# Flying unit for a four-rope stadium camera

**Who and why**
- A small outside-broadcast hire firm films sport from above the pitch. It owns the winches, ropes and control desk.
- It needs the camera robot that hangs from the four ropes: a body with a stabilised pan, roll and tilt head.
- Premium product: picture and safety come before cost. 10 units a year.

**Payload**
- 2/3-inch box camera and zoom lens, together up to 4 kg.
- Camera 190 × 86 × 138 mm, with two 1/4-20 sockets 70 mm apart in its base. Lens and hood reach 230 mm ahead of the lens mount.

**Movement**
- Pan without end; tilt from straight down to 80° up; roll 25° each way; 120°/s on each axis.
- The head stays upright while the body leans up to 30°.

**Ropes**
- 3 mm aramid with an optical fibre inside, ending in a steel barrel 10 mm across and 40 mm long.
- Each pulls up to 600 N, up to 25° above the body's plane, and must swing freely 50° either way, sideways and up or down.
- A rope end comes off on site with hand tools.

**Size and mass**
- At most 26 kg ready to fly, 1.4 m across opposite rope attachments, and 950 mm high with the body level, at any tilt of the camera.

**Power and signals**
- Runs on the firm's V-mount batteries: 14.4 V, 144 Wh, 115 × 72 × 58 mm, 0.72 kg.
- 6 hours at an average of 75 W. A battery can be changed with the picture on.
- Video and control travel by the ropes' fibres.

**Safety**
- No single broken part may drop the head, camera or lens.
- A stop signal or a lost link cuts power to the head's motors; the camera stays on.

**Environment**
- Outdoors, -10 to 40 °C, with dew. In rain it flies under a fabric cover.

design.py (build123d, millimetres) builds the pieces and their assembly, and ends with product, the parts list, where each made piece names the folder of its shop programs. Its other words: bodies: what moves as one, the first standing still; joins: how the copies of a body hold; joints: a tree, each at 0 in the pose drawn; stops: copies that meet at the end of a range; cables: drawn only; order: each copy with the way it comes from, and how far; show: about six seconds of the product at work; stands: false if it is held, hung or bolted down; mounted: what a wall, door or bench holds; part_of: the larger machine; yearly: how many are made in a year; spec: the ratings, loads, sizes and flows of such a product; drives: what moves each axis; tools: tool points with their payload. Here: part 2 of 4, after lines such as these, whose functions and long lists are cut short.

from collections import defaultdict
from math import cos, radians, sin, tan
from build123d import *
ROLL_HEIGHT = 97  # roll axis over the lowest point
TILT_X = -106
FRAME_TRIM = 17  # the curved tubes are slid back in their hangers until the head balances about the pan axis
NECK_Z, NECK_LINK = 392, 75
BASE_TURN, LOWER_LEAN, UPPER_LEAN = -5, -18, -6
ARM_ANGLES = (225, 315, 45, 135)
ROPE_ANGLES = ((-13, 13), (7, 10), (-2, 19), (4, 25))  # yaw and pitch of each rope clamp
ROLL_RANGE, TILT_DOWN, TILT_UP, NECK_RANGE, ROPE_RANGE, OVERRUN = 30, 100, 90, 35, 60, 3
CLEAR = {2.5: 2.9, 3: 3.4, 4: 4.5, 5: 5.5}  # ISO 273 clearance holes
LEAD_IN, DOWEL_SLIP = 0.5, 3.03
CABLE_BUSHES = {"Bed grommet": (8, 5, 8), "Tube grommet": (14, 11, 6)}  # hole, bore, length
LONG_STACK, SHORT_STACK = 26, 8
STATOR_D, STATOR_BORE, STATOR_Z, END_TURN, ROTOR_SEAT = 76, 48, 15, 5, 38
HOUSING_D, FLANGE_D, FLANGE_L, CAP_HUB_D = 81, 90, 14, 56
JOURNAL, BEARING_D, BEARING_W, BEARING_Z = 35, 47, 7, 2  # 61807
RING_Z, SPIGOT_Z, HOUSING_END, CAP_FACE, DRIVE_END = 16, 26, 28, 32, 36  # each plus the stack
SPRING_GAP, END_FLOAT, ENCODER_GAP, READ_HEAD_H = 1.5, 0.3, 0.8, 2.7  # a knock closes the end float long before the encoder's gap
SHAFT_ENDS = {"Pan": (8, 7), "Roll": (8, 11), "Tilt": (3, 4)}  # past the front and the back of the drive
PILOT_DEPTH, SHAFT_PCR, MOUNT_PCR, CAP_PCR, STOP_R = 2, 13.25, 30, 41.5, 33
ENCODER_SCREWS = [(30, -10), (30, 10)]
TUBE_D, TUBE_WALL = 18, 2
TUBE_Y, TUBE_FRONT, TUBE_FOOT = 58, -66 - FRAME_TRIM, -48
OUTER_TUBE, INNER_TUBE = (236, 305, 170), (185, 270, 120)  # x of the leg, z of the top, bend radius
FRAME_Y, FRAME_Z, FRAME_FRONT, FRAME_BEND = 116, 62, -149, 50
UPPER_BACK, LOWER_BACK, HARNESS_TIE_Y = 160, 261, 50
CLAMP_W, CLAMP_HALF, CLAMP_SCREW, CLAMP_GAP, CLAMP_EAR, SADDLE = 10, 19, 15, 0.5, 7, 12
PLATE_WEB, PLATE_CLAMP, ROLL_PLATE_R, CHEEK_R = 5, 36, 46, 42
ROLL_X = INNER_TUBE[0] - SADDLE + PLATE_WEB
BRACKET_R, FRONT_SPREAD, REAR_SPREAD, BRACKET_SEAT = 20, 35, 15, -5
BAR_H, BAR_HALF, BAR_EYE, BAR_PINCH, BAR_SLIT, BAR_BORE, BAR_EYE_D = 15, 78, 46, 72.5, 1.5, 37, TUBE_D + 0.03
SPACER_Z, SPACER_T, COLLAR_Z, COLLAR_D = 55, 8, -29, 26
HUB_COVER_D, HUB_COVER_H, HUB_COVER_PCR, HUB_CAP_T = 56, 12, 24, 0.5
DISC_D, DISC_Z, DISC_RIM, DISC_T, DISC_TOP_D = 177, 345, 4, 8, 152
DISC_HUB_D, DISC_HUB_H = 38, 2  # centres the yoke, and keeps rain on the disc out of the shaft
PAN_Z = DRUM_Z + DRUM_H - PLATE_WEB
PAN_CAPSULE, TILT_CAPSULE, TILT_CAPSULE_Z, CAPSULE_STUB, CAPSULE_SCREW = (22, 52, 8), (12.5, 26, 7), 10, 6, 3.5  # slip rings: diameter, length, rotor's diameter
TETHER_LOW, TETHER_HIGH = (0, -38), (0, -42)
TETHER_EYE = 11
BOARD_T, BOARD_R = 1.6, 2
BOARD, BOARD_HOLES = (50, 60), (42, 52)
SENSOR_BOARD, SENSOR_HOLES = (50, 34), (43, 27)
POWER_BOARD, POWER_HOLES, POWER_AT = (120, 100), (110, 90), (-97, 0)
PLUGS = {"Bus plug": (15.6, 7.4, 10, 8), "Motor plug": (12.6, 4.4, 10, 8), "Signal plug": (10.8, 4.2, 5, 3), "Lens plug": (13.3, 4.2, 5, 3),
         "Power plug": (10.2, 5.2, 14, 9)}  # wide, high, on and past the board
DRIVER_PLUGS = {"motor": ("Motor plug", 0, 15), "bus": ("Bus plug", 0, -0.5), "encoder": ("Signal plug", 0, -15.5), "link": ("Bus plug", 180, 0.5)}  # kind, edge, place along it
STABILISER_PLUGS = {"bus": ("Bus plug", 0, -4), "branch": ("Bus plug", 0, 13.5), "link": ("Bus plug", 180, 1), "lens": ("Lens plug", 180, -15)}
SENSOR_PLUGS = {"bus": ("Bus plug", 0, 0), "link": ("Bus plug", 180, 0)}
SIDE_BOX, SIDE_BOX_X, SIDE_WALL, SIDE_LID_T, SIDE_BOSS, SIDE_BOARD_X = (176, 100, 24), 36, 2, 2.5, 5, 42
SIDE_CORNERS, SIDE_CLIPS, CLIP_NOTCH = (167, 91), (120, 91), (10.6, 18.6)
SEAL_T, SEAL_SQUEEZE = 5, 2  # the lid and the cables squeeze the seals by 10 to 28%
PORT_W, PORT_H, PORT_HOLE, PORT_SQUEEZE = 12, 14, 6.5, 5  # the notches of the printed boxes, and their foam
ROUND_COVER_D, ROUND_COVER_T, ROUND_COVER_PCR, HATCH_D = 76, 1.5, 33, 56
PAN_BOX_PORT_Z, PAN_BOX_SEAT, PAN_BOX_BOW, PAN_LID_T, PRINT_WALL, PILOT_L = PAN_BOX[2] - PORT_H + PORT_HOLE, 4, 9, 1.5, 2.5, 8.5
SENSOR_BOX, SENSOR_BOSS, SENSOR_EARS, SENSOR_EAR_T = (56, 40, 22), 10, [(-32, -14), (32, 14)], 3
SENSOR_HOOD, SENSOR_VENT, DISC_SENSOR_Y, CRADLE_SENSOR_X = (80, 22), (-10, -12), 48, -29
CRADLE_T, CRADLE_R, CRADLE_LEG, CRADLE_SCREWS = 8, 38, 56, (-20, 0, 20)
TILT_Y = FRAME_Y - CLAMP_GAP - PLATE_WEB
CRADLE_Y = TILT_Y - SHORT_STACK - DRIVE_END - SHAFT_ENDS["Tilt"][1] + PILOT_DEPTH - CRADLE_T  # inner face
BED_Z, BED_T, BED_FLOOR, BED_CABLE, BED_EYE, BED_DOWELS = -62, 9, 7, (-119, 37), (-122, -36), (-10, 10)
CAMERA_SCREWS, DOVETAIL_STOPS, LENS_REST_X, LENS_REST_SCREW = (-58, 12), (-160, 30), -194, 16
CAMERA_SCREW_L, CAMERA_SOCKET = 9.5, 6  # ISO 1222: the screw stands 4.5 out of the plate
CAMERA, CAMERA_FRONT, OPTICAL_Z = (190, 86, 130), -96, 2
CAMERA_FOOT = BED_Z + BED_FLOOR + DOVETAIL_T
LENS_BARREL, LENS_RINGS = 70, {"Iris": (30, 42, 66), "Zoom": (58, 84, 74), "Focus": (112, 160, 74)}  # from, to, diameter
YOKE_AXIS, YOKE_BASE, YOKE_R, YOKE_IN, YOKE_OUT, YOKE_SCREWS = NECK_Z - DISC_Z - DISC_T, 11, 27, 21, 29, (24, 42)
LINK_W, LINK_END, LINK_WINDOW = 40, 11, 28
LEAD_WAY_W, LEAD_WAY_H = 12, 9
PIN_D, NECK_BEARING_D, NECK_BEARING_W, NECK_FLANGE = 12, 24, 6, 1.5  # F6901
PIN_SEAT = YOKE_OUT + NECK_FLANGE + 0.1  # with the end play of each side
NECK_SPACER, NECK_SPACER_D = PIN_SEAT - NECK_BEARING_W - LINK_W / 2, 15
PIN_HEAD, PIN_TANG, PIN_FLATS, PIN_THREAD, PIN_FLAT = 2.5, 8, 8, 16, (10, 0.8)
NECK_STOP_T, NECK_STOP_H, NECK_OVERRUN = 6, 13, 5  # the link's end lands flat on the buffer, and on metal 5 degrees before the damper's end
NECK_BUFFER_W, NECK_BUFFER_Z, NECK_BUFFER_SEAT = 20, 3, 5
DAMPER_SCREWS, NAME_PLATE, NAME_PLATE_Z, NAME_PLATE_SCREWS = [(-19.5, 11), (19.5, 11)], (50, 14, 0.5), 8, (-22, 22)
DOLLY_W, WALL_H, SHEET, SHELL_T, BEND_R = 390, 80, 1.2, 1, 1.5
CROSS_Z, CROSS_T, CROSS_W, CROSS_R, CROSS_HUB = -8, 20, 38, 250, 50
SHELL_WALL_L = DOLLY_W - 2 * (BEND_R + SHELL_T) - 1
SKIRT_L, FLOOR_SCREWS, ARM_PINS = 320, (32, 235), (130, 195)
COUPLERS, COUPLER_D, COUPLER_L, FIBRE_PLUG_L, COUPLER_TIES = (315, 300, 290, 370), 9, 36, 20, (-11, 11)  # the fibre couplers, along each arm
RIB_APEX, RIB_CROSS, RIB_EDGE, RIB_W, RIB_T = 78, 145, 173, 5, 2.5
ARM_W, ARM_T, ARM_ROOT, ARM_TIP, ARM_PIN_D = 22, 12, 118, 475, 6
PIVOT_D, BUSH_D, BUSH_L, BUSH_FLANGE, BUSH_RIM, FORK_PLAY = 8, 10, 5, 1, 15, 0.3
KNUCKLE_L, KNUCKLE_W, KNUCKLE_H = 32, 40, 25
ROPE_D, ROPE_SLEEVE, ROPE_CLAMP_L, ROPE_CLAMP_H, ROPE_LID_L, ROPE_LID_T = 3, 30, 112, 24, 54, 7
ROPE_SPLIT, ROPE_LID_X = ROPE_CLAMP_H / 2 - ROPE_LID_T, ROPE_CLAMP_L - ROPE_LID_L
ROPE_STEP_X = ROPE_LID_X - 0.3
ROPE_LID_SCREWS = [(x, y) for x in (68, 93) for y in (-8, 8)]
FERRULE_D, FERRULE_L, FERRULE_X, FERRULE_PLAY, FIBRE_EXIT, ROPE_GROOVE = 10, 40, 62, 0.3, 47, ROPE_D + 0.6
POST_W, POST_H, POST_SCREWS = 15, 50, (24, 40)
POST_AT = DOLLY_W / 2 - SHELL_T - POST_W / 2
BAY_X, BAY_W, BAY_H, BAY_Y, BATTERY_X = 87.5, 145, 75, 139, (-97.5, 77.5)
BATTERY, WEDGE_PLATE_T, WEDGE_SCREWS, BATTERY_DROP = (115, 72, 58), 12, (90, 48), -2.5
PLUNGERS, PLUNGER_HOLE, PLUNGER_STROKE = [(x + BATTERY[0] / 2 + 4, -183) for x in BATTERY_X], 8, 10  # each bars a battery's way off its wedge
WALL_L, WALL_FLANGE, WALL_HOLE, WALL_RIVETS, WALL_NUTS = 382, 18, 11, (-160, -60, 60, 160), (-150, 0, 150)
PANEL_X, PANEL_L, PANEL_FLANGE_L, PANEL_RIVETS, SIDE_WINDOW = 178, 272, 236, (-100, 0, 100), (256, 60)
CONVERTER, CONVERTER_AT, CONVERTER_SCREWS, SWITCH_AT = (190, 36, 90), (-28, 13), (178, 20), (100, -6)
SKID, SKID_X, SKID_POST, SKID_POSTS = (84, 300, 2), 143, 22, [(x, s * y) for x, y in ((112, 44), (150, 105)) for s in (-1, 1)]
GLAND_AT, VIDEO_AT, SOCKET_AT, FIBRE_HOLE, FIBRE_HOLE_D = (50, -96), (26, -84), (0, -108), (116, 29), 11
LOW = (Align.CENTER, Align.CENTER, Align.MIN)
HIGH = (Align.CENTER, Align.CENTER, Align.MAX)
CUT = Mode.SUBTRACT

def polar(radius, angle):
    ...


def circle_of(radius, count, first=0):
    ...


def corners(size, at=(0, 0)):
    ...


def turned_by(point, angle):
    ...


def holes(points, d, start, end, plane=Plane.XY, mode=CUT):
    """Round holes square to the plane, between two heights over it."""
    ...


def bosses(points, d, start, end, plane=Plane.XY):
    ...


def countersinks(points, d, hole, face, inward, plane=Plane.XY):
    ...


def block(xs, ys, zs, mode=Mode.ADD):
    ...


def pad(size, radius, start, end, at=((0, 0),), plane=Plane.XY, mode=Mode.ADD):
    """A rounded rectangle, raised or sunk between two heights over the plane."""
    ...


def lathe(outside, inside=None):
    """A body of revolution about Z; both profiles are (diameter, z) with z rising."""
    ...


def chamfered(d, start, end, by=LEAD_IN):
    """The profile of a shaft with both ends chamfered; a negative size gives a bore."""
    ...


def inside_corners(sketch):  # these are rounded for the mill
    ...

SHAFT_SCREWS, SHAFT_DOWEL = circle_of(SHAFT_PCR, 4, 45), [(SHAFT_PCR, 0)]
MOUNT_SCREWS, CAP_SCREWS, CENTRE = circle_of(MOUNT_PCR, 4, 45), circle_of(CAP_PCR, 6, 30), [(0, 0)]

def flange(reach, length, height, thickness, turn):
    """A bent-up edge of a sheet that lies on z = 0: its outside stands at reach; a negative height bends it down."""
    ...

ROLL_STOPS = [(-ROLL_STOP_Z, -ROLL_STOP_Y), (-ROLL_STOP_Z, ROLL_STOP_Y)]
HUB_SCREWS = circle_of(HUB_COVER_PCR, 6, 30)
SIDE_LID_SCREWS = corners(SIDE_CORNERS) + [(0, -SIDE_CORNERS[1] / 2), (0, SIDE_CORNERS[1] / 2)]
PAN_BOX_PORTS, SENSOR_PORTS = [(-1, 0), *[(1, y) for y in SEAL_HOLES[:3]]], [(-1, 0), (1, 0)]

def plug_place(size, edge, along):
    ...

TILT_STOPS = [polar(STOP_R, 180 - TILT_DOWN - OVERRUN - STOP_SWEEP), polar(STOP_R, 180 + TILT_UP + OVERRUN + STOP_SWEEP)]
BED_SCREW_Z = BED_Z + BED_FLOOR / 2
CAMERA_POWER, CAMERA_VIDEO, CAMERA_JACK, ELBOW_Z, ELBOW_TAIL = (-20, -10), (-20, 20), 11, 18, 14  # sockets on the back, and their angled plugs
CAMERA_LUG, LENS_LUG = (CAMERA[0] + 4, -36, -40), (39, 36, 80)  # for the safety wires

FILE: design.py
def make_camera():
    length, width, height = CAMERA
    foot = CAMERA_FOOT - OPTICAL_Z
    top = foot + height
    with BuildPart() as camera:
        with BuildSketch(Plane.XZ):
            Polygon((8, foot), (length, foot), (length, top - 8), (length - 40, top - 2), (70, top + 8), (36, top + 8), (8, top - 2), align=None)
        extrude(amount=width / 2, both=True)
        fillet([e for e in camera.edges() if abs(e.center().Y) > 1], 4)
        holes(CENTRE, 42, 0, 12, Plane.YZ)
        sockets = [(y, z) for y in (-20, 0, 20) for z in (20, 52)]
        bosses(sockets, 10, length, length + CAMERA_JACK, Plane.YZ)
        holes(sockets[1:], 6.5, length + 3, length + CAMERA_JACK, Plane.YZ)
        bosses([CAMERA_POWER, (20, -10)], 17, length, length + CAMERA_JACK, Plane.YZ)
        bosses(corners((64, 96), (0, 20)), 5.5, length, length + 1, Plane.YZ)  # the back panel's screws
        bosses([CAMERA_LUG[:2]], 10, CAMERA_LUG[2] - 1.5, CAMERA_LUG[2] + 1.5)
        holes([CAMERA_LUG[:2]], 4, CAMERA_LUG[2] - 1.5, CAMERA_LUG[2] + 1.5)
        for s in (-1, 1):
            pad((3, 44), 1, s * width / 2, s * (width / 2 - 1.5), [(110 + 8 * k, 20) for k in range(8)], Plane.XZ, CUT)
        holes([(x - CAMERA_FRONT, 0) for x in CAMERA_SCREWS], 6.35, foot, foot + CAMERA_SOCKET)
    return camera.part


def angled_plug(jack):
    with BuildPart() as elbow:
        lathe(chamfered(jack + 4, 2, ELBOW_Z + 6, 1))
        bosses([(0, ELBOW_Z)], 8, 0, ELBOW_TAIL, Plane.YZ)
        holes(CENTRE, jack, 0, CAMERA_JACK)
    return elbow.part


def make_mount_clamp():
    with BuildPart() as lock:
        bosses(CENTRE, 64, 0, 8, Plane.YZ)  # the B4 mount's locking ring and its lever
        block((1, 7), (-4, 4), (30, 44))
        holes(CENTRE, 42, 0, 8, Plane.YZ)
        holes(CENTRE, 49, 5, 8, Plane.YZ)
        with Locations(Plane.YZ), PolarLocations(19, 3, 60):
            Box(10, 13, 8, align=LOW, mode=CUT)
    return lock.part


def make_lens():
    profile = [(41, -8), (42, -7.5), (42, 0), (54, 0)]
    for (start, end, d), before, after in zip(LENS_RINGS.values(), (54, 68, LENS_BARREL), (68, LENS_BARREL, LENS_BARREL)):
        profile += [(before, start), (d - 16, start), (d - 16, end), (after, end)]
    with BuildPart() as lens:
        pad((30, 64), 12, 34, 126, [(39, 0)])  # servo unit for iris, zoom and focus
        fillet(lens.edges().group_by(Axis.Z)[0] + lens.edges().group_by(Axis.Z)[-1], 5)
        for start, end, d in LENS_RINGS.values():
            holes(CENTRE, d + 1, start, end)
        lathe(profile + [(LENS_BARREL, 176), (80, 181), (80, 198)])
        holes(CENTRE, 72, 192, 198)
        bosses([LENS_LUG[:2]], 10, LENS_LUG[2] - 1.5, LENS_LUG[2] + 1.5)
        holes([LENS_LUG[:2]], 4, LENS_LUG[2] - 1.5, LENS_LUG[2] + 1.5)
        with Locations((0, 0, -5)), PolarLocations(19, 3):  # B4 bayonet lugs
            Box(9, 12, 2.5, align=HIGH)
    return lens.part


def make_front_glass():
    with BuildPart() as glass:
        with BuildSketch(Plane.XZ):
            with BuildLine():
                Polyline((0, 201), (0, 192), (36, 192), (36, 195))
                RadiusArc((36, 195), (0, 201), -111)
            make_face()
        revolve(axis=Axis.Z)
    return glass.part


def lens_ring(name):
    start, end, d = LENS_RINGS[name]
    with BuildPart() as grip:
        lathe(chamfered(d, start + 0.1, end - 0.1), [(d - 15.9, start + 0.1), (d - 15.9, end - 0.1)])
        with Locations((0, 0, (start + end) / 2)), PolarLocations(d / 2, 30, 6):
            Box(1.6, 2.5, end - start - 5, mode=CUT)
    return grip.part


HOOD = [(180, 88, 88, 42), (186, 112, 106, 46), (198, 128, 119, 44), (214, 135, 124, 40), (230, 138, 126, 38)]  # z, wide, high, corner


def make_lens_hood():
    with BuildPart() as hood:
        for rows, wall, mode in ((HOOD, 0, Mode.ADD), (HOOD[2:], 2.5, CUT)):
            for z, wide, high, corner in rows:
                with BuildSketch(Plane.XY.offset(z)):
                    RectangleRounded(wide - 2 * wall, high - 2 * wall, corner - wall)
            loft(mode=mode)
        holes(CENTRE, 80, HOOD[0][0], HOOD[2][0])
    return hood.part


# ================================================================ neck
def make_neck_yoke():
    with BuildPart() as yoke:
        with BuildSketch(Plane.YZ):
            Rectangle(2 * YOKE_R, YOKE_AXIS, align=(Align.CENTER, Align.MIN))
            with Locations((0, YOKE_AXIS)):
                Circle(YOKE_R)
        extrude(amount=YOKE_OUT, both=True)
        block((-YOKE_IN, YOKE_IN), (-YOKE_R, YOKE_R), (YOKE_BASE, YOKE_AXIS + YOKE_R), CUT)
        holes([(0, YOKE_AXIS)], NECK_BEARING_D, -YOKE_OUT, YOKE_OUT, Plane.YZ)
        for s in (-1, 1):
            countersinks([(0, YOKE_AXIS)], NECK_BEARING_D + 0.6, NECK_BEARING_D, s * YOKE_OUT, -s, Plane.YZ)
        holes([(y, YOKE_AXIS + z) for y, z in DAMPER_SCREWS], 4, -YOKE_OUT, -YOKE_IN, Plane.YZ)
        holes(CENTRE, DISC_HUB_D, 0, YOKE_BASE)
        block((-YOKE_OUT, YOKE_OUT), (-LEAD_WAY_W / 2, LEAD_WAY_W / 2), (0, LEAD_WAY_H), CUT)  # the way of the slip ring's leads
        holes(corners(YOKE_SCREWS), CLEAR[5], 0, YOKE_BASE)
        holes([(x, NAME_PLATE_Z) for x in NAME_PLATE_SCREWS], 2.5, -YOKE_R, 6 - YOKE_R, Plane.XZ)
    return yoke.part


def roof(angle, foot):
    """The section, over the yoke's base, on whose slopes the link's end lies flat at that angle."""
    apex, slope = YOKE_AXIS - YOKE_BASE - LINK_END / cos(radians(angle)), tan(radians(angle))
    side = [((apex - z) / slope, z) for z in (foot, NECK_STOP_H)]
    return side + [(-y, z) for y, z in side[::-1]]


def make_neck_stop():
    with BuildPart() as stop:
        with BuildSketch(Plane.YZ):
            Rectangle(2 * YOKE_R, NECK_STOP_T, align=(Align.CENTER, Align.MIN))
            Polygon(*roof(NECK_RANGE + NECK_OVERRUN, 0), align=None)
            with Locations((-12, 10.5), (12, 10.5)):  # room for the link's corners
                Circle(5.5, mode=CUT)
        extrude(amount=YOKE_IN - 0.3, both=True)
        pad((NECK_BUFFER_W + 7, NECK_BUFFER_W + 0.4), 3.2, NECK_BUFFER_Z, NECK_STOP_H, mode=CUT)
        holes(corners(YOKE_SCREWS), CLEAR[5], 0, NECK_STOP_T)
        holes(CENTRE, 3, 0, NECK_BUFFER_Z)
    return stop.part


def make_neck_buffer():
    with BuildPart() as buffer:
        with BuildSketch(Plane.YZ):
            Polygon(*roof(NECK_RANGE, NECK_BUFFER_Z), align=None)
            Rectangle(NECK_BUFFER_W, 2 * NECK_STOP_H, mode=Mode.INTERSECT)
        extrude(amount=NECK_BUFFER_W / 2, both=True)
        holes(CENTRE, CLEAR[3], 0, NECK_STOP_H)
        holes(CENTRE, 6.5, NECK_BUFFER_Z + NECK_BUFFER_SEAT, NECK_STOP_H)
    return buffer.part


def make_neck_link():
    half = LINK_W / 2
    with BuildPart() as link:
        block((-half, half), (-half, half), (-LINK_END, NECK_LINK + LINK_END))
        for plane, z in ((Plane.YZ, 0), (Plane.XZ, NECK_LINK)):
            holes([(0, z)], PIN_D, -half, half, plane)
            for s in (-1, 1):
                countersinks([(0, z)], PIN_D + 2 * LEAD_IN, PIN_D, s * half, -s, plane)
        pad((LINK_WINDOW, NECK_LINK - 24), 8, -half, half, [(0, NECK_LINK / 2)], Plane.YZ, CUT)
        holes(CENTRE, 5, 0, half, Plane.XZ)
        holes([(0, NECK_LINK)], 5, 0, half, Plane.YZ)
    return link.part


PIN_END = -PIN_SEAT - 2.5
PIN_PROFILE = [(8, PIN_END - PIN_THREAD), (10, PIN_END - PIN_THREAD + 1), (10, PIN_END - 2.5), (7.8, PIN_END - 2.5), (7.8, PIN_END + 0.5), (PIN_D - 1.01, PIN_END + 0.5), (PIN_D - 0.01, PIN_END + 1),
               (PIN_D - 0.01, PIN_SEAT), (NECK_SPACER_D, PIN_SEAT), (NECK_SPACER_D, PIN_SEAT + PIN_HEAD + PIN_TANG - LEAD_IN), (NECK_SPACER_D - 1, PIN_SEAT + PIN_HEAD + PIN_TANG)]


def make_neck_pin():
    with BuildPart() as pin:
        lathe(PIN_PROFILE)
        for s in (-1, 1):  # flats that turn the damper
            block((s * PIN_FLATS / 2, s * PIN_D), (-PIN_D, PIN_D), (PIN_SEAT + PIN_HEAD, PIN_SEAT + PIN_HEAD + PIN_TANG), CUT)
        block((PIN_D / 2 - PIN_FLAT[1], PIN_D), (-PIN_D, PIN_D), (-PIN_FLAT[0] / 2, PIN_FLAT[0] / 2), CUT)
    return pin.part


NECK_SPACER_PROFILE = ([*chamfered(NECK_BEARING_D - 0.6, 0, NECK_SPACER - 1, 0.3), (NECK_SPACER_D, NECK_SPACER - 1), (NECK_SPACER_D, NECK_SPACER - 0.2), (NECK_SPACER_D - 0.4, NECK_SPACER)],
                       chamfered(PIN_D + 0.1, 0, NECK_SPACER, -0.3))


def make_neck_spacer():
    with BuildPart() as spacer:  # its rim centres it in the yoke's bore until the pin is in; its nose meets the inner ring
        lathe(*NECK_SPACER_PROFILE)
    return spacer.part


def make_neck_bearing_outer():
    with BuildPart() as race:
        seat = NECK_BEARING_W - NECK_FLANGE
        lathe([(NECK_BEARING_D - 0.6, 0), (NECK_BEARING_D, 0.3), (NECK_BEARING_D, seat), (26.5, seat), (26.5, NECK_BEARING_W)],
              [(21, 0), (21, 0.3), (16.04, 0.3), (16.04, NECK_BEARING_W - 0.3), (21, NECK_BEARING_W - 0.3), (21, NECK_BEARING_W)])
    return race.part


def raceway(play):
    return [(38.7 + play, 2.5 - play / 5), (41 + play, 2.5 - play / 5), (41 + play, 4.5 + play / 5), (38.7 + play, 4.5 + play / 5)]


def make_drive_bearing_outer():
    with BuildPart() as race:
        lathe(chamfered(BEARING_D, 0, BEARING_W, 0.4), [(43, 0), (43, 0.3), (38.8, 0.3), *raceway(0.1), (38.8, BEARING_W - 0.3), (43, BEARING_W - 0.3), (43, BEARING_W)])
    return race.part


def make_drive_bearing_inner():
    with BuildPart() as race:
        lathe([(38.7, 0), *raceway(0), (38.7, BEARING_W)], chamfered(JOURNAL, 0, BEARING_W, -0.4))
    return race.part


def make_damper():
    with BuildPart() as case:
        with BuildSketch() as outline:
            RectangleRounded(58, 34, 4)
            with Locations((0, -9)):
                Circle(23)
            with Locations((0, 14)):
                Circle(18)
            fillet(inside_corners(outline), 3)
        extrude(amount=30)
        fillet(case.edges().group_by(Axis.Z)[-1], 1.5)
        holes(CENTRE, 28, 0, 2)
        holes(CENTRE, 18, 0, 5)
        holes(CENTRE, 22.1, 5, 20)
        holes(DAMPER_SCREWS, CLEAR[4], 0, 30)
        holes(DAMPER_SCREWS, 8, 13, 30)
        bosses([(-9, -2), (17, -4)], 14, 30, 33)  # low- and high-speed valves
        bosses([(17, -4)], 10, 33, 40)
        holes([(0, 14)], 11, 29, 30)
        pad((30, 11), 5, 29, 30, [(0, -20)], mode=CUT)
    return case.part


def make_damper_knob():
    with BuildPart() as knob:
        bosses([(-9, -2)], 13, 33, 40)
        block((-20, -9), (-4, 0), (33, 38))
    return knob.part


def make_damper_vane():
    with BuildPart() as vane:
        bosses(CENTRE, 22, 5, 20)
        block((-PIN_FLATS / 2 - 0.03, PIN_FLATS / 2 + 0.03), (-8, 8), (5, 13), CUT)
    return vane.part


def make_name_plate():
    with BuildPart() as plate:
        pad(NAME_PLATE, 1, 0, NAME_PLATE[2])
        holes([(x, 0) for x in NAME_PLATE_SCREWS], CLEAR[2.5], 0, NAME_PLATE[2])
    return plate.part


def make_tether_terminal():
    with BuildPart() as eye:
        lathe([(6, -8), (6, 0), (14, 0), (14, 2), (8, 4)])
        with Locations((0, 0, TETHER_EYE)):
            Torus(7.5, 2.5, rotation=(90, 0, 0))
    return eye.part


# ================================================================ dolly
CROSS_FLOOR_SCREWS = [polar(r, a) for a in ARM_ANGLES for r in FLOOR_SCREWS]


def make_load_frame():
    ceiling, leg = ARM_T / 2 - CROSS_Z, [(0, -CROSS_W / 2), (CROSS_R, -CROSS_W / 2)]
    with BuildPart() as cross:
        with BuildSketch() as outline:
            Circle(CROSS_HUB)
            for angle in ARM_ANGLES:
                Polygon(*[turned_by(p, angle) for p in leg + [(x, -y) for x, y in leg[::-1]]], align=None)
            fillet(inside_corners(outline), 20)
            fillet([v for v in outline.vertices() if Vector(v).length > CROSS_R], 3)  # the fibres pass round the legs' ends
            Circle(15, mode=CUT)
        extrude(amount=CROSS_T)
        with BuildSketch():
            for start, end in ((CROSS_HUB, ARM_ROOT - 11), (ARM_ROOT - 8, 2 * CROSS_R)):  # a rib stands between the pocket and the arm's channel
                with PolarLocations(start, 4, 45):
                    RectangleRounded(end - start, ARM_W + 0.2, 8, align=(Align.MIN, Align.CENTER))
        extrude(amount=ceiling, mode=CUT)
        for angle in ARM_ANGLES:
            holes([(r, -CROSS_Z) for r in ARM_PINS], ARM_PIN_D + 0.1, -CROSS_W, CROSS_W, Plane.XZ.rotated((0, 0, angle)))
        holes(CROSS_FLOOR_SCREWS, 4, 0, CROSS_T)
        holes(corners(YOKE_SCREWS[::-1]), 5, 0, 14)
        holes([TETHER_HIGH], 6, 0, 14)
    return cross.part


def make_rope_arm():
    with BuildPart() as arm:
        block((ARM_ROOT, ARM_TIP), (-ARM_W / 2, ARM_W / 2), (-ARM_T / 2, ARM_T / 2))
        bosses([(ARM_TIP, 0)], ARM_W, -ARM_T / 2, ARM_T / 2)
        holes([(ARM_TIP, 0)], BUSH_D, -ARM_T, ARM_T)
        holes([(r, 0) for r in ARM_PINS], ARM_PIN_D + 0.1, -ARM_W, ARM_W, Plane.XZ)
    return arm.part


ARM_PIN_GROOVE = CROSS_W + 0.3


def make_arm_pin():
    with BuildPart() as pin:
        d = ARM_PIN_D - 0.05
        lathe([(d - 1, -CROSS_W - 4), (d, -CROSS_W - 3.5), (d, -ARM_PIN_GROOVE - 0.75), (5, -ARM_PIN_GROOVE - 0.75), (5, -ARM_PIN_GROOVE), (d, -ARM_PIN_GROOVE), (d, 0), (10, 0), (10, 1.5), (9, 2)])
    return pin.part


def make_knuckle():
    arm_gap, clamp_gap = (ARM_T + FORK_PLAY) / 2 + BUSH_FLANGE, (ARM_W + FORK_PLAY) / 2 + BUSH_FLANGE
    nose = KNUCKLE_L + KNUCKLE_H / 2
    with BuildPart() as knuckle:
        with BuildSketch() as plan:
            with Locations((KNUCKLE_L / 2, 0)):
                SlotCenterToCenter(KNUCKLE_L, ARM_W)
            with Locations((8, 0)):
                RectangleRounded(2 * nose, KNUCKLE_W, 15, align=(Align.MIN, Align.CENTER))
            fillet(inside_corners(plan), 5.5)
            with Locations((KNUCKLE_L - 14, 0)):
                RectangleRounded(2 * nose, 2 * clamp_gap, 3.2, align=(Align.MIN, Align.CENTER), mode=CUT)
        extrude(amount=KNUCKLE_H / 2, both=True)
        with BuildSketch(Plane.XZ):
            SlotOverall(2 * nose, KNUCKLE_H)
        extrude(amount=KNUCKLE_W, both=True, mode=Mode.INTERSECT)
        pad((2 * ARM_W, 2 * arm_gap), 3.2, -KNUCKLE_W, KNUCKLE_W, [(1.5 - ARM_W / 2, 0)], Plane.XZ, CUT)
        holes(CENTRE, PIVOT_D, -KNUCKLE_H, KNUCKLE_H)
        holes([(KNUCKLE_L, 0)], PIVOT_D, -KNUCKLE_W, KNUCKLE_W, Plane.XZ)
    return knuckle.part


BUSH_BORE = PIVOT_D + 0.04  # pressing in closes it by 0.025
BUSH_PROFILE = ([(BUSH_D - 0.57, -BUSH_L), (BUSH_D + 0.03, 0.5 - BUSH_L), (BUSH_D + 0.03, 0), (BUSH_RIM, 0), (BUSH_RIM, BUSH_FLANGE - LEAD_IN), (BUSH_RIM - 1, BUSH_FLANGE)],  # the rim leads into the fork
                chamfered(BUSH_BORE, -BUSH_L, BUSH_FLANGE, -0.3))


def make_pivot_bush():
    with BuildPart() as bush:
        lathe(*BUSH_PROFILE)
    return bush.part


def make_rope_clamp():
    half, wide, seat = ARM_W / 2, FERRULE_D + FERRULE_PLAY, FERRULE_X + FERRULE_L
    with BuildPart() as clamp:
        block((0, ROPE_CLAMP_L), (-half, half), (-ROPE_CLAMP_H / 2, ROPE_CLAMP_H / 2))
        bosses(CENTRE, ROPE_CLAMP_H, -half, half, Plane.XZ)
        block((ROPE_STEP_X, ROPE_CLAMP_L), (-half, half), (ROPE_SPLIT, ROPE_CLAMP_H), CUT)
        # The rope's ferrule bears flat on the relieved end of its pocket, in line with the pivot, and the lid shuts it in
        block((FERRULE_X, ROPE_CLAMP_L), (-ROPE_GROOVE / 2, ROPE_GROOVE / 2), (-ROPE_GROOVE / 2, ROPE_SPLIT), CUT)
        for start, end, width in ((FERRULE_X - 2, seat, wide), (seat - 4.6, seat, wide + 3.3), (FIBRE_EXIT - 5, seat, 4.6)):  # pocket, relief, and the fibre's open slot
            pad((end - start, width), 2.2, -wide / 2, ROPE_CLAMP_H, [((start + end) / 2, 0)], mode=CUT)
        holes([(FIBRE_EXIT, 0)], CLEAR[3], -ROPE_CLAMP_H, 0)  # drain
        holes(CENTRE, BUSH_D, -half, half, Plane.XZ)
        holes(ROPE_LID_SCREWS, 3, ROPE_SPLIT - 11.5, ROPE_SPLIT)
    return clamp.part


def make_rope_ferrule():
    mouth = ROPE_CLAMP_L - FERRULE_X + 0.2
    with BuildPart() as socket:  # with the rope's first length and its tapered sleeve
        lathe([*chamfered(FERRULE_D, 0, FERRULE_L), (ROPE_D, FERRULE_L), (ROPE_D, mouth), (8, mouth), (ROPE_D + 1, mouth + ROPE_SLEEVE)])
    return socket.part


def make_rope_lid():
    with BuildPart() as lid:
        block((ROPE_LID_X, ROPE_CLAMP_L), (-ARM_W / 2, ARM_W / 2), (0, ROPE_LID_T))
        chamfer(lid.edges().group_by(Axis.X)[-1].sort_by(Axis.Z)[-1], 4)
        holes(ROPE_LID_SCREWS, CLEAR[3], 0, ROPE_LID_T)
    return lid.part


POSTS = corners((2 * POST_AT, 2 * POST_AT))
BAY_RIVETS = [(x, s * (BAY_Y - WALL_HOLE)) for s in (-1, 1) for x in WALL_RIVETS]
SIDE_RIVETS = [(s * (PANEL_X - WALL_HOLE), y) for s in (-1, 1) for y in PANEL_RIVETS]
FIBRE_HOLES = [turned_by(FIBRE_HOLE, a) for a in ARM_ANGLES]
RIB_SCREWS = [(RIB_APEX, 0), (RIB_CROSS, RIB_APEX - RIB_CROSS), (RIB_CROSS, RIB_CROSS - RIB_APEX)]
FLOOR_NUTS = [turned_by(p, turn) for turn in (0, 90, 180, 270) for p in RIB_SCREWS]


def make_floor():
    flat = DOLLY_W - 2 * (BEND_R + SHEET)
    with BuildPart() as floor:
        pad((flat, flat), 2, 0, SHEET)
        for turn in (0, 90, 180, 270):
            flange(DOLLY_W / 2, SKIRT_L, -CROSS_T - SHEET, SHEET, turn)
        for points, d in ((CROSS_FLOOR_SCREWS + POSTS, CLEAR[4]), (BAY_RIVETS + SIDE_RIVETS, 4.2), (corners(POWER_HOLES, POWER_AT) + SKID_POSTS, 4.2), (FIBRE_HOLES, FIBRE_HOLE_D), ([GLAND_AT], 16),
                          ([SOCKET_AT, VIDEO_AT], 10.2), (FLOOR_NUTS, 5.4), ([turned_by(p, turn) for turn in (0, 180) for p in PLUNGERS], PLUNGER_HOLE)):
            holes(points, d, 0, SHEET)
    return floor.part


def make_floor_rib():
    with BuildPart() as truss:
        with BuildSketch():
            for reach in (RIB_CROSS, RIB_EDGE):
                with Locations((reach, 0)):
                    SlotCenterToCenter(2 * (reach - RIB_APEX), RIB_W, rotation=90)
            for s in (-1, 1):
                SlotCenterPoint(((RIB_APEX + RIB_EDGE) / 2, s * (RIB_EDGE - RIB_APEX) / 2), (RIB_APEX, 0), RIB_W)
            with Locations(*RIB_SCREWS):
                Circle(6)
        extrude(amount=RIB_T)
        holes(RIB_SCREWS, CLEAR[4], 0, RIB_T)
    return truss.part


def make_shell():
    flat, face = DOLLY_W - 2 * (BEND_R + SHELL_T), DOLLY_W / 2
    with BuildPart() as shell:
        block((-flat / 2, flat / 2), (-flat / 2, flat / 2), (0, SHELL_T))
        for turn in (0, 90, 180, 270):
            flange(face, SHELL_WALL_L, -WALL_H - SHELL_T, SHELL_T, turn)
        for turn in (0, 90, 180, 270):
            wall = Plane.XZ.rotated((0, 0, turn))
            holes([(s * POST_AT, z - WALL_H) for s, z in zip((-1, 1), POST_SCREWS)], CLEAR[4], face - 2, face, wall)
            if turn % 180:
                pad(SIDE_WINDOW, 5, face - 2, face, [(0, -WALL_H / 2 + 2)], wall, CUT)
            else:
                pad((BAY_W, 2 * BAY_H), 4, face - 2, face, [(-BAY_X, -WALL_H), (BAY_X, -WALL_H)], wall, CUT)
        holes([(x, s * (BAY_Y - WALL_HOLE)) for s in (-1, 1) for x in WALL_NUTS], 5, 0, SHELL_T)
    return shell.part


def channel(length, flange_length, rivets):
    """An upright wall, drawn lying: its outside is z = 0, its foot is at -y."""
    web = WALL_H / 2 - BEND_R - SHEET
    block((-length / 2, length / 2), (-web, web), (0, SHEET))
    for turn in (90, 270):
        flange(WALL_H / 2, flange_length, WALL_FLANGE, SHEET, turn)
    holes([(x, WALL_HOLE) for x in rivets], 4.2, web, WALL_H, Plane.XZ)


BATTERY_LEAD, BATTERY_CONTACTS = (-30, 0), [(-30, -6), (-30, 6)]


def make_battery_wall():
    with BuildPart() as wall:
        channel(WALL_L, WALL_L, WALL_RIVETS)
        holes([(x, WALL_HOLE) for x in WALL_NUTS], 5.4, -WALL_H, 0, Plane.XZ)
        for x in BATTERY_X:
            holes(corners(WEDGE_SCREWS, (-x, BATTERY_DROP)), CLEAR[3], 0, SHEET)
            holes([(-x - BATTERY_LEAD[0], BATTERY_DROP)], 12, 0, SHEET)
    return wall.part


def make_converter_panel():
    at = (-CONVERTER_AT[0], CONVERTER_AT[1])
    with BuildPart() as panel:
        channel(PANEL_L, PANEL_FLANGE_L, PANEL_RIVETS)
        pad((166, 28), 3, 0, SHEET, [at], mode=CUT)
        holes(corners(CONVERTER_SCREWS, at), CLEAR[3], 0, SHEET)
        holes([(-SWITCH_AT[0], SWITCH_AT[1])], 16.2, 0, SHEET)
    return panel.part


def make_vent_panel():
    with BuildPart() as panel:
        channel(PANEL_L, PANEL_FLANGE_L, PANEL_RIVETS)
        pad((4, 44), 1.5, 0, SHEET, [(12 * k, 0) for k in range(-8, 9)], mode=CUT)
    return panel.part


def make_corner_post():
    half = POST_W / 2
    with BuildPart() as post:
        block((-half, half), (-half, half), (0, POST_H))
        holes(CENTRE, 4, 0, 11)
        holes([(0, POST_SCREWS[0])], 4, -half, half, Plane.XZ)
        holes([(0, POST_SCREWS[1])], 4, -half, half, Plane.YZ)
    return post.part


def make_skid_plate():
    with BuildPart() as plate:
        pad(SKID, 20, 0, SKID[2], [(SKID_X, 0)])
        holes(SKID_POSTS, CLEAR[3], 0, SKID[2])
    return plate.part


def wedge(play):
    """The section of the V-mount dovetail, under the battery's back."""
    with BuildSketch(Plane.YZ.offset(-15)) as section:
        Polygon((-10 - play, 0), (-14 - play, -4), (14 + play, -4), (10 + play, 0), align=None)
    return section.sketch


def make_battery():
    with BuildPart() as pack:
        pad(BATTERY, 6, 0, BATTERY[2])
        chamfer(pack.edges().group_by(Axis.Z)[-1], 3)
        pad((84, 46), 3, BATTERY[2] - 0.6, BATTERY[2], [(6, 0)], mode=CUT)
        holes([(-45, y) for y in (-15, -5, 5, 15)], 4, BATTERY[2] - 0.6, BATTERY[2])  # charge lamps
        extrude(wedge(0), 20, dir=(1, 0, 0))
    return pack.part


def make_plunger():
    with BuildPart() as body:
        lathe([(12, -PLUNGER_STROKE - 6), (12, 0), (PLUNGER_HOLE + 0.04, 0), (PLUNGER_HOLE + 0.04, SHEET)], [(6.1, -PLUNGER_STROKE - 6), (6.1, SHEET)])
    return body.part


def make_plunger_pin():
    with BuildPart() as pin:
        lathe([*chamfered(14, -PLUNGER_STROKE - 12, -PLUNGER_STROKE - 6, 1), (6, -PLUNGER_STROKE - 6), (6, SHEET + PLUNGER_STROKE - 1), (4, SHEET + PLUNGER_STROKE)])
    return pin.part


def make_wedge_plate():
    with BuildPart() as plate:
        pad((110, 66), 5, -WEDGE_PLATE_T, 0)
        extrude(wedge(0.05), 20, dir=(1, 0, 0), mode=CUT)
        block((5, 30), (-15, 15), (-8, 0), CUT)
        block((5.6, 30), (-4, 4), (-5.2, -4))  # sprung latch
        block((5.05, 8), (-4, 4), (-5.2, -2))
        block((55, 72), (-9, 9), (-7, -3))  # its release tab, in the gap beside the battery
        bosses([BATTERY_LEAD], 11, -WEDGE_PLATE_T - 4, -WEDGE_PLATE_T)
        holes(corners(WEDGE_SCREWS), 3, -WEDGE_PLATE_T, 9 - WEDGE_PLATE_T)
        holes(BATTERY_CONTACTS, 4, -8, 0)
    return plate.part


CONVERTER_PORTS = {"fibre 3": -80, "fibre 4": -60, "bus": -15, "stop": 5, "video": 28, "service": 44, "fibre 1": 60, "fibre 2": 80}


def make_fibre_converter():
    with BuildPart() as unit:
        pad(CONVERTER, 3, 0, CONVERTER[2])
        holes(corners(CONVERTER_SCREWS), 3, 0, 7)
        pad((60, 16), 2, 0, 0.8, [(40, 0)], mode=CUT)
        bosses([(x, 0) for x in (-65, -45, -25)], 9, -8, 0)
        bosses([(x, 0) for x in CONVERTER_PORTS.values()], 9, CONVERTER[2], CONVERTER[2] + 10)
    return unit.part


def make_main_switch():
    with BuildPart() as switch:
        lathe([(14, -26), (14, -12), (16, -12), (16, 0), (34, 0), (34, 3), (24, 4), (24, 8)])
        pad((8, 28), 3, 8, 15)
    return switch.part


def make_service_socket():
    with BuildPart() as socket:
        lathe([(10, -10), (10, 0), (16, 0), (16, 3), (13, 3), (13, 30), (15, 30), (15, 42), (12, 44)])
    return socket.part


def make_video_socket():
    with BuildPart() as socket:  # drawn with the plugs of both leads
        lathe([(7, -24), (7, -10), (10, -10), (10, 0), (14, 0), (14, 2), (9, 2), (9, 16), (5, 22)])
    return socket.part


def make_fibre_coupler():
    with BuildPart() as barrel:
        lathe([(5, -COUPLER_L / 2 - 8), (COUPLER_D, -COUPLER_L / 2), (COUPLER_D, COUPLER_L / 2)])
        holes(CENTRE, 6, COUPLER_L / 2 - 8, COUPLER_L / 2)
    return barrel.part


def make_fibre_plug():
    with BuildPart() as boot:
        lathe([(6, -8), (6, 0), (COUPLER_D - 0.5, 0), (COUPLER_D - 0.5, 10), (4, FIBRE_PLUG_L)])
    return boot.part


def grommet(hole, bore):
    with BuildPart() as rubber:
        lathe([(hole, -1.5), (hole + 2, -0.5), (hole + 2, 0), (hole, 0), (hole, SHEET), (hole + 4, SHEET), (hole + 3, SHEET + 1.5)], [(bore, -1.5), (bore, SHEET + 1.5)])
    return rubber.part


def cable_bush(name):
    hole, bore, length = CABLE_BUSHES[name]
    return round_part([(hole - 0.6, -length), (hole + 0.4, 1 - length), (hole + 0.4, 0), (hole + 1, 0), (hole + 1, 1)], bore)


def make_cable_tie():
    with BuildPart() as strap:
        pad((ARM_W + COUPLER_D + 2, ARM_T + 2), 1.5, -2, 2, [(COUPLER_D / 2, 0)], Plane.YZ)
        block((-2, 2), (-ARM_W / 2, ARM_W / 2 + COUPLER_D), (-ARM_T / 2, ARM_T / 2), CUT)
        block((-3, 3), (-3, 3), (ARM_T / 2, ARM_T / 2 + 4))
    return strap.part


def make_harness_tie():
    with BuildPart() as strap:
        for wall, mode in ((2, Mode.ADD), (0, CUT)):
            holes(CENTRE, TUBE_D + wall, -2, 2, mode=mode)
            pad((14 + wall, 5 + wall), 2 + wall / 2, -2, 2, [(7, 0)], mode=mode)
    return strap.part


# ================================================================ standard parts
def key_socket(across, top, depth):
    with BuildSketch(Plane.XY.offset(top)) as hexagon:
        RegularPolygon(across / 2, 6, major_radius=False)
    extrude(hexagon.sketch, -depth, mode=CUT)


def screw(standard, d, length):
    shank = [(0.78 * d, -length), (d, 0.12 * d - length)]
    with BuildPart() as fastener:
        if standard == "ISO4762":
            head, key = {2.5: (4.5, 2), 3: (5.5, 2.5), 4: (7, 3), 5: (8.5, 4)}[d]
            lathe(shank + [(d, 0), (head, 0), (head, 0.9 * d), (0.9 * head, d)])
            key_socket(key, d, 0.55 * d)
        elif standard == "ISO7380":
            lathe(shank + [(d, 0), (1.9 * d, 0), (1.9 * d, 0.08 * d), (1.72 * d, 0.22 * d), (0.85 * d, 0.55 * d)])
            key_socket(0.63 * d, 0.55 * d, 0.33 * d)
        elif standard == "ISO10642":
            lathe(shank + [(d, -0.62 * d), (2.24 * d, 0)])
            key_socket(0.63 * d, 0, 0.44 * d)
        elif standard == "ISO4026":
            lathe(shank + [(d, 0)])
            key_socket(d / 2, 0, 0.45 * d)
        else:  # pan-head tapping screw
            lathe([(0.2 * d, -length), (d, 0.8 * d - length), (d, 0), (1.9 * d, 0), (1.9 * d, 0.48 * d), (1.25 * d, 0.83 * d)])
            key_socket(0.7 * d, 0.83 * d, 0.45 * d)
    return fastener.part


def shoulder_bolt(length):
    with BuildPart() as bolt:
        lathe([(4.8, -length - 11), (6, -length - 10.4), (6, -length), (PIVOT_D - 0.64, -length), (PIVOT_D - 0.04, 0.3 - length), (PIVOT_D - 0.04, 0), (13, 0), (13, 5), (12, 5.5)])
        key_socket(4, 5.5, 3.3)
    return bolt.part


def nut(d, across, height, collar=0):
    with BuildPart() as hexagon:
        with BuildSketch():
            RegularPolygon(across / 2, 6, major_radius=False)
        extrude(amount=height)
        if collar:
            lathe([(0.94 * across, height), (0.8 * across, height + collar)])
        holes(CENTRE, d, 0, height + collar)
    return hexagon.part


def round_part(outside, bore=0):
    with BuildPart() as plain:
        lathe(outside, [(bore, outside[0][1]), (bore, outside[-1][1])])
    return plain.part


def make_e_clip():
    with BuildPart() as clip:
        bosses(CENTRE, 11, 0, 0.7)
        holes(CENTRE, 5, 0, 0.7)
        block((0, 6), (-2.05, 2.05), (0, 0.7), CUT)
    return clip.part


# ================================================================ where each copy goes, in the order of assembly
# Every screw in a metal thread is set with removable thread lock; the lock knob has a nylon patch and disc springs.
PLACES, BODIES, JOINS, JOINTS, SOCKETS = defaultdict(list), defaultdict(list, dolly=[]), [], [], {}
X, Y, Z = Vector(1, 0, 0), Vector(0, 1, 0), Vector(0, 0, 1)
OVER = Rot(180, 0, 0)
SIDES = (-1, 1)


def frame(origin, z, x):
    return Location(Plane(origin, x, z))


def point(place, *at):
    return list((place * Pos(*at)).position)


def heading(place, way):
    return list((place * Pos(way)).position - place.position)


def pattern(place, points, z, turn=Rot()):
    return [place * Pos(x, y, z) * turn for x, y in points]

def enter(piece, body, place):
    PLACES[piece].append(place)
    BODIES[body].append(f"{piece}-{len(PLACES[piece])}")
    return BODIES[body][-1]


def step(steps, names, place, way, travel):
    move = {"path": [heading(place, w) for w in way]} if isinstance(way, list) else {"from": heading(place, way), "travel": travel}
    steps.append({"put": names, **move})
    return names


def put(steps, piece, body, places, way=Z, travel=40, **joined):
    """Copies of one piece go in together; way is where they come from, in the first one's own axes."""
    places = places if isinstance(places, list) else [places]
    names = step(steps, [enter(piece, body, place) for place in places], places[0], way, travel)
    JOINS.extend([name, other, how] for name in names for how, other in joined.items())
    return names[0]


def put_unit(steps, parts, way=Z, travel=60):
    return step(steps, [enter(*part) for part in parts], parts[0][2], way, travel)


def put_group(steps, name, group, place, way, travel=100):
    steps.append({"group": name, "steps": group})
    step(steps, [f"@{name}"], place, way, travel)


def tie(steps, piece, body, place, *round_what):
    name = enter(piece, body, place)
    steps.append({"put": [name], "in_place": "tied"})
    JOINS.extend([name, other, "tie"] for other in round_what)


def hinge(name, on, moves, place, axis, **more):
    JOINTS.append({"name": name, "type": "hinge", "on": on, "moves": moves, "at": point(place, 0, 0, 0), "axis": heading(place, axis), **more})


PAN = Pos(0, 0, ROLL_HEIGHT)
HEAD = PAN * Pos(FRAME_TRIM, 0, 0)
BASE = PAN * Rot(0, 0, BASE_TURN)
LINK = BASE * Pos(0, 0, NECK_Z) * Rot(LOWER_LEAN, 0, 0)
DOLLY = LINK * Pos(0, 0, NECK_LINK) * Rot(0, UPPER_LEAN, 0) * Pos(0, 0, YOKE_AXIS - CROSS_Z)
ARMS = [DOLLY * Rot(0, 0, angle) for angle in ARM_ANGLES]
KNUCKLES = [arm * Pos(ARM_TIP, 0, 0) * Rot(0, 0, yaw) for arm, (yaw, _) in zip(ARMS, ROPE_ANGLES)]
ROPE_CLAMPS = [knuckle * Pos(KNUCKLE_L, 0, 0) * Rot(0, -pitch, 0) for knuckle, (_, pitch) in zip(KNUCKLES, ROPE_ANGLES)]
LOWER_YOKE, UPPER_YOKE = BASE * Pos(0, 0, DISC_Z + DISC_T), DOLLY * frame((0, 0, CROSS_Z), -Z, -Y)
PAN_DRIVE, PAN_SHAFT = (place * frame((0, 0, PAN_Z), -Z, -X) for place in (PAN, BASE))
ROLL_DRIVE = HEAD * frame((ROLL_X, 0, 0), X, -Z)
TILT_DRIVES = {s: HEAD * frame((TILT_X, s * TILT_Y, 0), -s * Y, X) for s in SIDES}
PAN_SLIP_RING = PAN_SHAFT * Pos(0, 0, LONG_STACK + DRIVE_END + SHAFT_ENDS["Pan"][1])
TILT_SLIP_RING = TILT_DRIVES[-1] * Pos(0, 0, TILT_CAPSULE_Z) * OVER
CAMERA_AT = HEAD * Pos(CAMERA_FRONT, 0, OPTICAL_Z)
LENS = CAMERA_AT * frame((0, 0, 0), -X, Y)


def build_drive(name, axis, fixed, moving, place, shaft_place):
    size, stack = ("Short", SHORT_STACK) if axis == "Tilt" else ("Long", LONG_STACK)
    steps, shaft_steps, cap_steps = [], [], []

    def bearing(into, z, way):
        put_unit(into, [("Drive bearing outer ring", fixed, place * Pos(0, 0, z)), ("Drive bearing inner ring", moving, place * Pos(0, 0, z))], way)

    housing = put(steps, f"{size} housing", fixed, place)
    put(steps, "Lead seal", fixed, place * frame((HOUSING_D / 2 - 1, 0, stack), X, Y), Y, glue=housing)
    bearing(steps, BEARING_Z, Z)
    put(steps, f"{size} stator", fixed, place * Pos(0, 0, STATOR_Z), travel=60, glue=housing)
    shaft = put(shaft_steps, f"{axis} shaft", moving, shaft_place)
    put(shaft_steps, f"{size} rotor", moving, place * Pos(0, 0, STATOR_Z - 1), travel=70, glue=shaft)
    put(shaft_steps, "Encoder ring", moving, place * Pos(0, 0, stack + RING_Z), glue=shaft)
    if axis != "Tilt":
        put(shaft_steps, "Dowel", moving, pattern(shaft_place, [(-SHAFT_PCR, 0)], 4 - SHAFT_ENDS[axis][0], OVER), press=shaft)
    if axis != "Pan":
        put(shaft_steps, "Dowel", moving, pattern(shaft_place, SHAFT_DOWEL, stack + DRIVE_END + SHAFT_ENDS[axis][1] - 4), press=shaft)
    if name == "left tilt":  # the camera's supply and its video cross the tilt here, so that no coax is twisted
        capsule = []
        case, _ = put_unit(capsule, [("Tilt slip ring", moving, TILT_SLIP_RING), ("Tilt slip ring rotor", fixed, TILT_SLIP_RING)])
        JOINS.append([put(capsule, "Slip ring sleeve", moving, TILT_SLIP_RING * Pos(0, 0, -TILT_CAPSULE[1]), -Z, press=case), shaft, "press"])
        put_group(shaft_steps, "tilt slip ring", capsule, TILT_SLIP_RING, Z)
    put_group(steps, f"{name} rotor", shaft_steps, place, Z)
    cap = place * Pos(0, 0, stack + SPIGOT_Z)
    lid = put(cap_steps, "Drive cap", fixed, cap)
    put(cap_steps, "Thrust ring", fixed, cap * Pos(0, 0, BEARING_W + END_FLOAT), -Z, glue=lid)
    put(cap_steps, "Wave spring", fixed, cap * Pos(0, 0, BEARING_W), -Z)
    bearing(cap_steps, stack + SPIGOT_Z, -Z)
    put(cap_steps, "Encoder head", fixed, cap, -Z)
    put(cap_steps, "Cap screw M2.5x6", fixed, pattern(cap, ENCODER_SCREWS, -BOARD_T, OVER))
    put(cap_steps, "Stop screw", fixed, place * Pos(-STOP_R, 0, stack + CAP_FACE))  # the tilt's end stop; on pan and roll it only shuts the hole
    put_group(steps, f"{name} cap", cap_steps, place, Z)
    put(steps, "Cap screw M3x10", fixed, pattern(place, [p for p in CAP_SCREWS if axis != "Roll" or abs(p[0]) > 1], stack + CAP_FACE))
    return steps


def fit_board(steps, name, piece, body, place, size, plugs, screws, screw_piece):
    group = []
    board = put(group, piece, body, place)
    for use, (kind, edge, along) in plugs.items():
        at = place * plug_place(size, edge, along)
        put(group, kind, body, at, solder=board)  # only the socket is soldered; the plug latches into it
        SOCKETS[name, use] = body, at * Pos(PLUGS[kind][3], 0, PLUGS[kind][1] / 2)
    put_group(steps, name, group, place, Z)
    put(steps, screw_piece, body, pattern(place, corners(screws), BOARD_T))


def clamp_tube(steps, body, places, tubes):
    for place, tube in zip(places, tubes):
        put(steps, "Clamp cap", body, place, Z, 20, clamp=tube)
    put(steps, "Cap screw M4x16", body, [place * Pos(s * CLAMP_SCREW, 0, CLAMP_EAR) for place in places for s in SIDES])


def fit_buffers(steps, body, places):
    for place in places:
        put(steps, "Stop buffer", body, place, press=put(steps, "Cap screw M4x5", body, place))


def fit_port_seals(steps, body, box, place, ports, length, depth):
    put(steps, "Port seal", body, [place * frame((s * (length / 2 - PRINT_WALL - 0.2), y, depth - PORT_H), s * X, s * Y) for s, y in ports], Y, glue=box)


def fit_sensor(steps, name, body, place):
    group = []
    box = put(group, "Sensor box", body, place)  # its rim is bedded on a film of soft sealant, which is not drawn
    put(group, "Vent plug", body, place * Pos(*SENSOR_VENT), -Z, glue=box)
    fit_board(group, name, "Sensor board", body, place * Pos(0, 0, SENSOR_BOSS), SENSOR_BOARD, SENSOR_PLUGS, SENSOR_HOLES, "Tapping screw")
    fit_port_seals(group, body, box, place, SENSOR_PORTS, SENSOR_HOOD[0], SENSOR_BOX[2])
    put_group(steps, f"{name} box", group, place, -Z)
    put(steps, "Button screw M3x8", body, pattern(place, SENSOR_EARS, SENSOR_BOX[2] - SENSOR_EAR_T, OVER))


def build_tilt_unit():
    steps, bed = [], HEAD * Pos(0, 0, BED_Z)
    put(steps, "Cradle bed", "cradle", bed)
    put(steps, "Bed grommet", "cradle", bed * Pos(*BED_CABLE) * OVER, press="Cradle bed-1")
    put(steps, "Tether terminal", "cradle", bed * Pos(*BED_EYE) * OVER)
    fit_sensor(steps, "camera sensor", "cradle", bed * Pos(CRADLE_SENSOR_X, 0, -SENSOR_BOX[2]))
    for s, name in zip(SIDES, ("left tilt", "right tilt")):
        drive, side = TILT_DRIVES[s], HEAD * frame((TILT_X, s * (CRADLE_Y + CRADLE_T), 0), -s * Y, s * X)
        cheek = HEAD * frame((TILT_X, s * FRAME_Y, 0), s * Y, X)
        group = build_drive(name, "Tilt", "roll frame", "cradle", drive, drive)
        put(group, "Cheek", "roll frame", cheek)
        put(group, "Countersunk screw M4x12", "roll frame", pattern(cheek, MOUNT_SCREWS, -CLAMP_GAP))
        put(group, "Hub cover", "roll frame", cheek * Pos(0, 0, -CLAMP_GAP))
        put(group, "Cap screw M3x16", "roll frame", pattern(cheek, HUB_SCREWS, HUB_COVER_H - CLAMP_GAP))
        arm = []
        plate = put(arm, "Cradle side", "cradle", side)
        put(arm, "Tube grommet", "cradle", side * Pos(0, 0, CRADLE_T), press=plate)
        fit_buffers(arm, "cradle", pattern(side, [(s * x, z) for x, z in TILT_STOPS], 0, OVER))
        put_group(group, f"{name} arm", arm, side, Z)
        put(group, "Countersunk screw M4x12", "cradle", pattern(side, SHAFT_SCREWS, CRADLE_T))
        put(steps, "Dowel", "cradle", pattern(side, [(x, BED_SCREW_Z) for x in BED_DOWELS], CRADLE_T + 3.5, OVER), press="Cradle bed-1")
        put_group(steps, name, group, side, -Z)
        put(steps, "Cap screw M4x16", "cradle", pattern(side, [(x, BED_SCREW_Z) for x in CRADLE_SCREWS], 0, OVER), travel=80)
    return steps


def fit_frame_tube(steps, piece, up):
    group = []
    tube = put(group, piece, "roll frame", HEAD * Pos(0, 0, up * FRAME_Z))
    for x in (SIDE_BOX_X + SIDE_CLIPS[0] / 2, SIDE_BOX_X - SIDE_CLIPS[0] / 2):
        put(group, "P-clip", "roll frame", [HEAD * frame((x, s * FRAME_Y, up * FRAME_Z), s * Y, -s * up * X) for s in SIDES], -up * X, 280, clamp=tube)
    put(group, "Tube plug", "roll frame", [HEAD * frame((FRAME_FRONT, s * FRAME_Y, up * FRAME_Z), -X, Y) for s in SIDES], press=tube)
    put_group(steps, piece.lower(), group, HEAD, X, 450)
    for s in SIDES:
        clamp_tube(steps, "roll frame", [HEAD * frame((TILT_X + x * PLATE_CLAMP, s * FRAME_Y, up * FRAME_Z), s * Y, Z) for x in SIDES], [tube] * 2)
    return tube


SIDE_BOX_Y = FRAME_Y + TUBE_D / 2 - SIDE_BOX[2]


def fit_side_box(steps, s, boards):
    group, box, lid = [], HEAD * frame((SIDE_BOX_X, s * SIDE_BOX_Y, 0), s * Y, -s * X), SIDE_BOX[2] + SIDE_LID_T
    tray = put(group, "Side box", "roll frame", box)
    for turn, (name, piece, plugs) in zip((0, 180), boards):
        fit_board(group, name, piece, "roll frame", box * Rot(0, 0, turn) * Pos(SIDE_BOARD_X, 0, SIDE_BOSS), BOARD, plugs, BOARD_HOLES, "Button screw M3x6")
    for piece, x in (("Bus seal" if s > 0 else "Cable seal", -SIDE_BOX[0] / 2), ("Cable seal", SIDE_BOX[0] / 2 - SEAL_T)):
        put(group, piece, "roll frame", box * frame((x, 0, 0), X, Y), Y, glue=tray)
    put_group(steps, f"box of the {boards[0][0]}", group, box, [-35 * Z, 150 * Y])
    put(steps, "Cap screw M3x10", "roll frame", pattern(box, corners(SIDE_CLIPS), SIDE_BOX[2] + 2))
    put(steps, "Side lid", "roll frame", box * Pos(0, 0, SIDE_BOX[2]))  # after wiring, lid and round cover are bedded on a film of soft sealant, which is not drawn
    put(steps, "Button screw M3x8", "roll frame", pattern(box, SIDE_LID_SCREWS, lid))
    put(steps, "Round cover", "roll frame", box * Pos(0, 0, lid))
    put(steps, "Button screw M2.5x4", "roll frame", pattern(box, circle_of(ROUND_COVER_PCR, 4, 45), lid + ROUND_COVER_T))


def fit_roll_unit(steps):
    upper = fit_frame_tube(steps, "Upper frame tube", 1)
    group = build_drive("roll", "Roll", "pan frame", "roll frame", ROLL_DRIVE, ROLL_DRIVE)
    plate, bar, rear = (HEAD * frame((x, 0, 0), X, -Z) for x in (INNER_TUBE[0], OUTER_TUBE[0], LOWER_BACK))
    front = HEAD * frame((UPPER_BACK, 0, 0), -X, Z)
    put(group, "Roll plate", "pan frame", plate, -Z)
    put(group, "Countersunk screw M4x12", "pan frame", pattern(plate, MOUNT_SCREWS, -SADDLE, OVER))
    fit_buffers(group, "pan frame", pattern(plate, ROLL_STOPS, -SADDLE, OVER))
    put(group, "Cross bar", "pan frame", bar)
    put(group, "Cap screw M3x25", "pan frame", pattern(bar, [(0, s * CAP_PCR) for s in SIDES], SADDLE))
    for piece, place in (("Front bracket", front), ("Rear bracket", rear)):
        put(group, piece, "roll frame", place)
        put(group, "Cap screw M4x12", "roll frame", pattern(place, SHAFT_SCREWS, BRACKET_SEAT))
    put(group, "Hub cap", "roll frame", rear * Pos(0, 0, -CLAMP_GAP), glue="Rear bracket-1")  # on tape, so that it peels off the screws
    put_group(steps, "roll", group, HEAD, X)
    clamp_tube(steps, "roll frame", pattern(front, [(FRAME_Z, s * FRONT_SPREAD) for s in SIDES], 0), [upper] * 2)
    lower = fit_frame_tube(steps, "Lower frame tube", -1)
    clamp_tube(steps, "roll frame", pattern(rear, [(FRAME_Z, s * REAR_SPREAD) for s in SIDES], 0), [lower] * 2)
    for s in SIDES:
        tie(steps, "Harness tie", "roll frame", HEAD * frame((LOWER_BACK, s * HARNESS_TIE_Y, -FRAME_Z), Y, -X), lower)
    fit_side_box(steps, -1, [("roll driver", "Driver board", DRIVER_PLUGS), ("left tilt driver", "Driver board", DRIVER_PLUGS)])
    fit_side_box(steps, 1, [("right tilt driver", "Driver board", DRIVER_PLUGS), ("stabiliser", "Stabiliser board", STABILISER_PLUGS)])
    for s, name in zip(SIDES, ("left tubes", "right tubes")):
        pair, side = [], HEAD * Pos(0, s * TUBE_Y, 0)
        spacer = put(pair, "Tube spacer", "pan frame", side * Pos((INNER_TUBE[0] + OUTER_TUBE[0]) / 2, 0, SPACER_Z))
        inner = put(pair, "Inner tube", "pan frame", side, travel=130, glue=spacer)
        outer = put(pair, "Outer tube", "pan frame", side, travel=130, glue=spacer, clamp="Cross bar-1")
        put(pair, "Tube plug", "pan frame", side * frame((TUBE_FRONT, 0, OUTER_TUBE[1]), -X, Y), press=outer)
        for end in (frame((TUBE_FRONT, 0, INNER_TUBE[1]), -X, Y), frame((INNER_TUBE[0], 0, TUBE_FOOT), -Z, Y)):
            put(pair, "Tube grommet", "pan frame", side * end, press=inner)
        put_group(steps, name, pair, HEAD, Z, 150)
        clamp_tube(steps, "pan frame", pattern(plate, [(x * PLATE_CLAMP, s * TUBE_Y) for x in SIDES], 0, Rot(0, 0, 90)), [inner] * 2)
        put(steps, "Cap screw M4x20", "pan frame", bar * Pos(0, s * BAR_PINCH, SADDLE))
        collar = side * Pos(OUTER_TUBE[0], 0, COLLAR_Z)
        put(steps, "Stop collar", "pan frame", collar, -Z, 70)
        put(steps, "Set screw M4x6", "pan frame", collar * frame((COLLAR_D / 2, 0, SPACER_T / 2), X, Y))
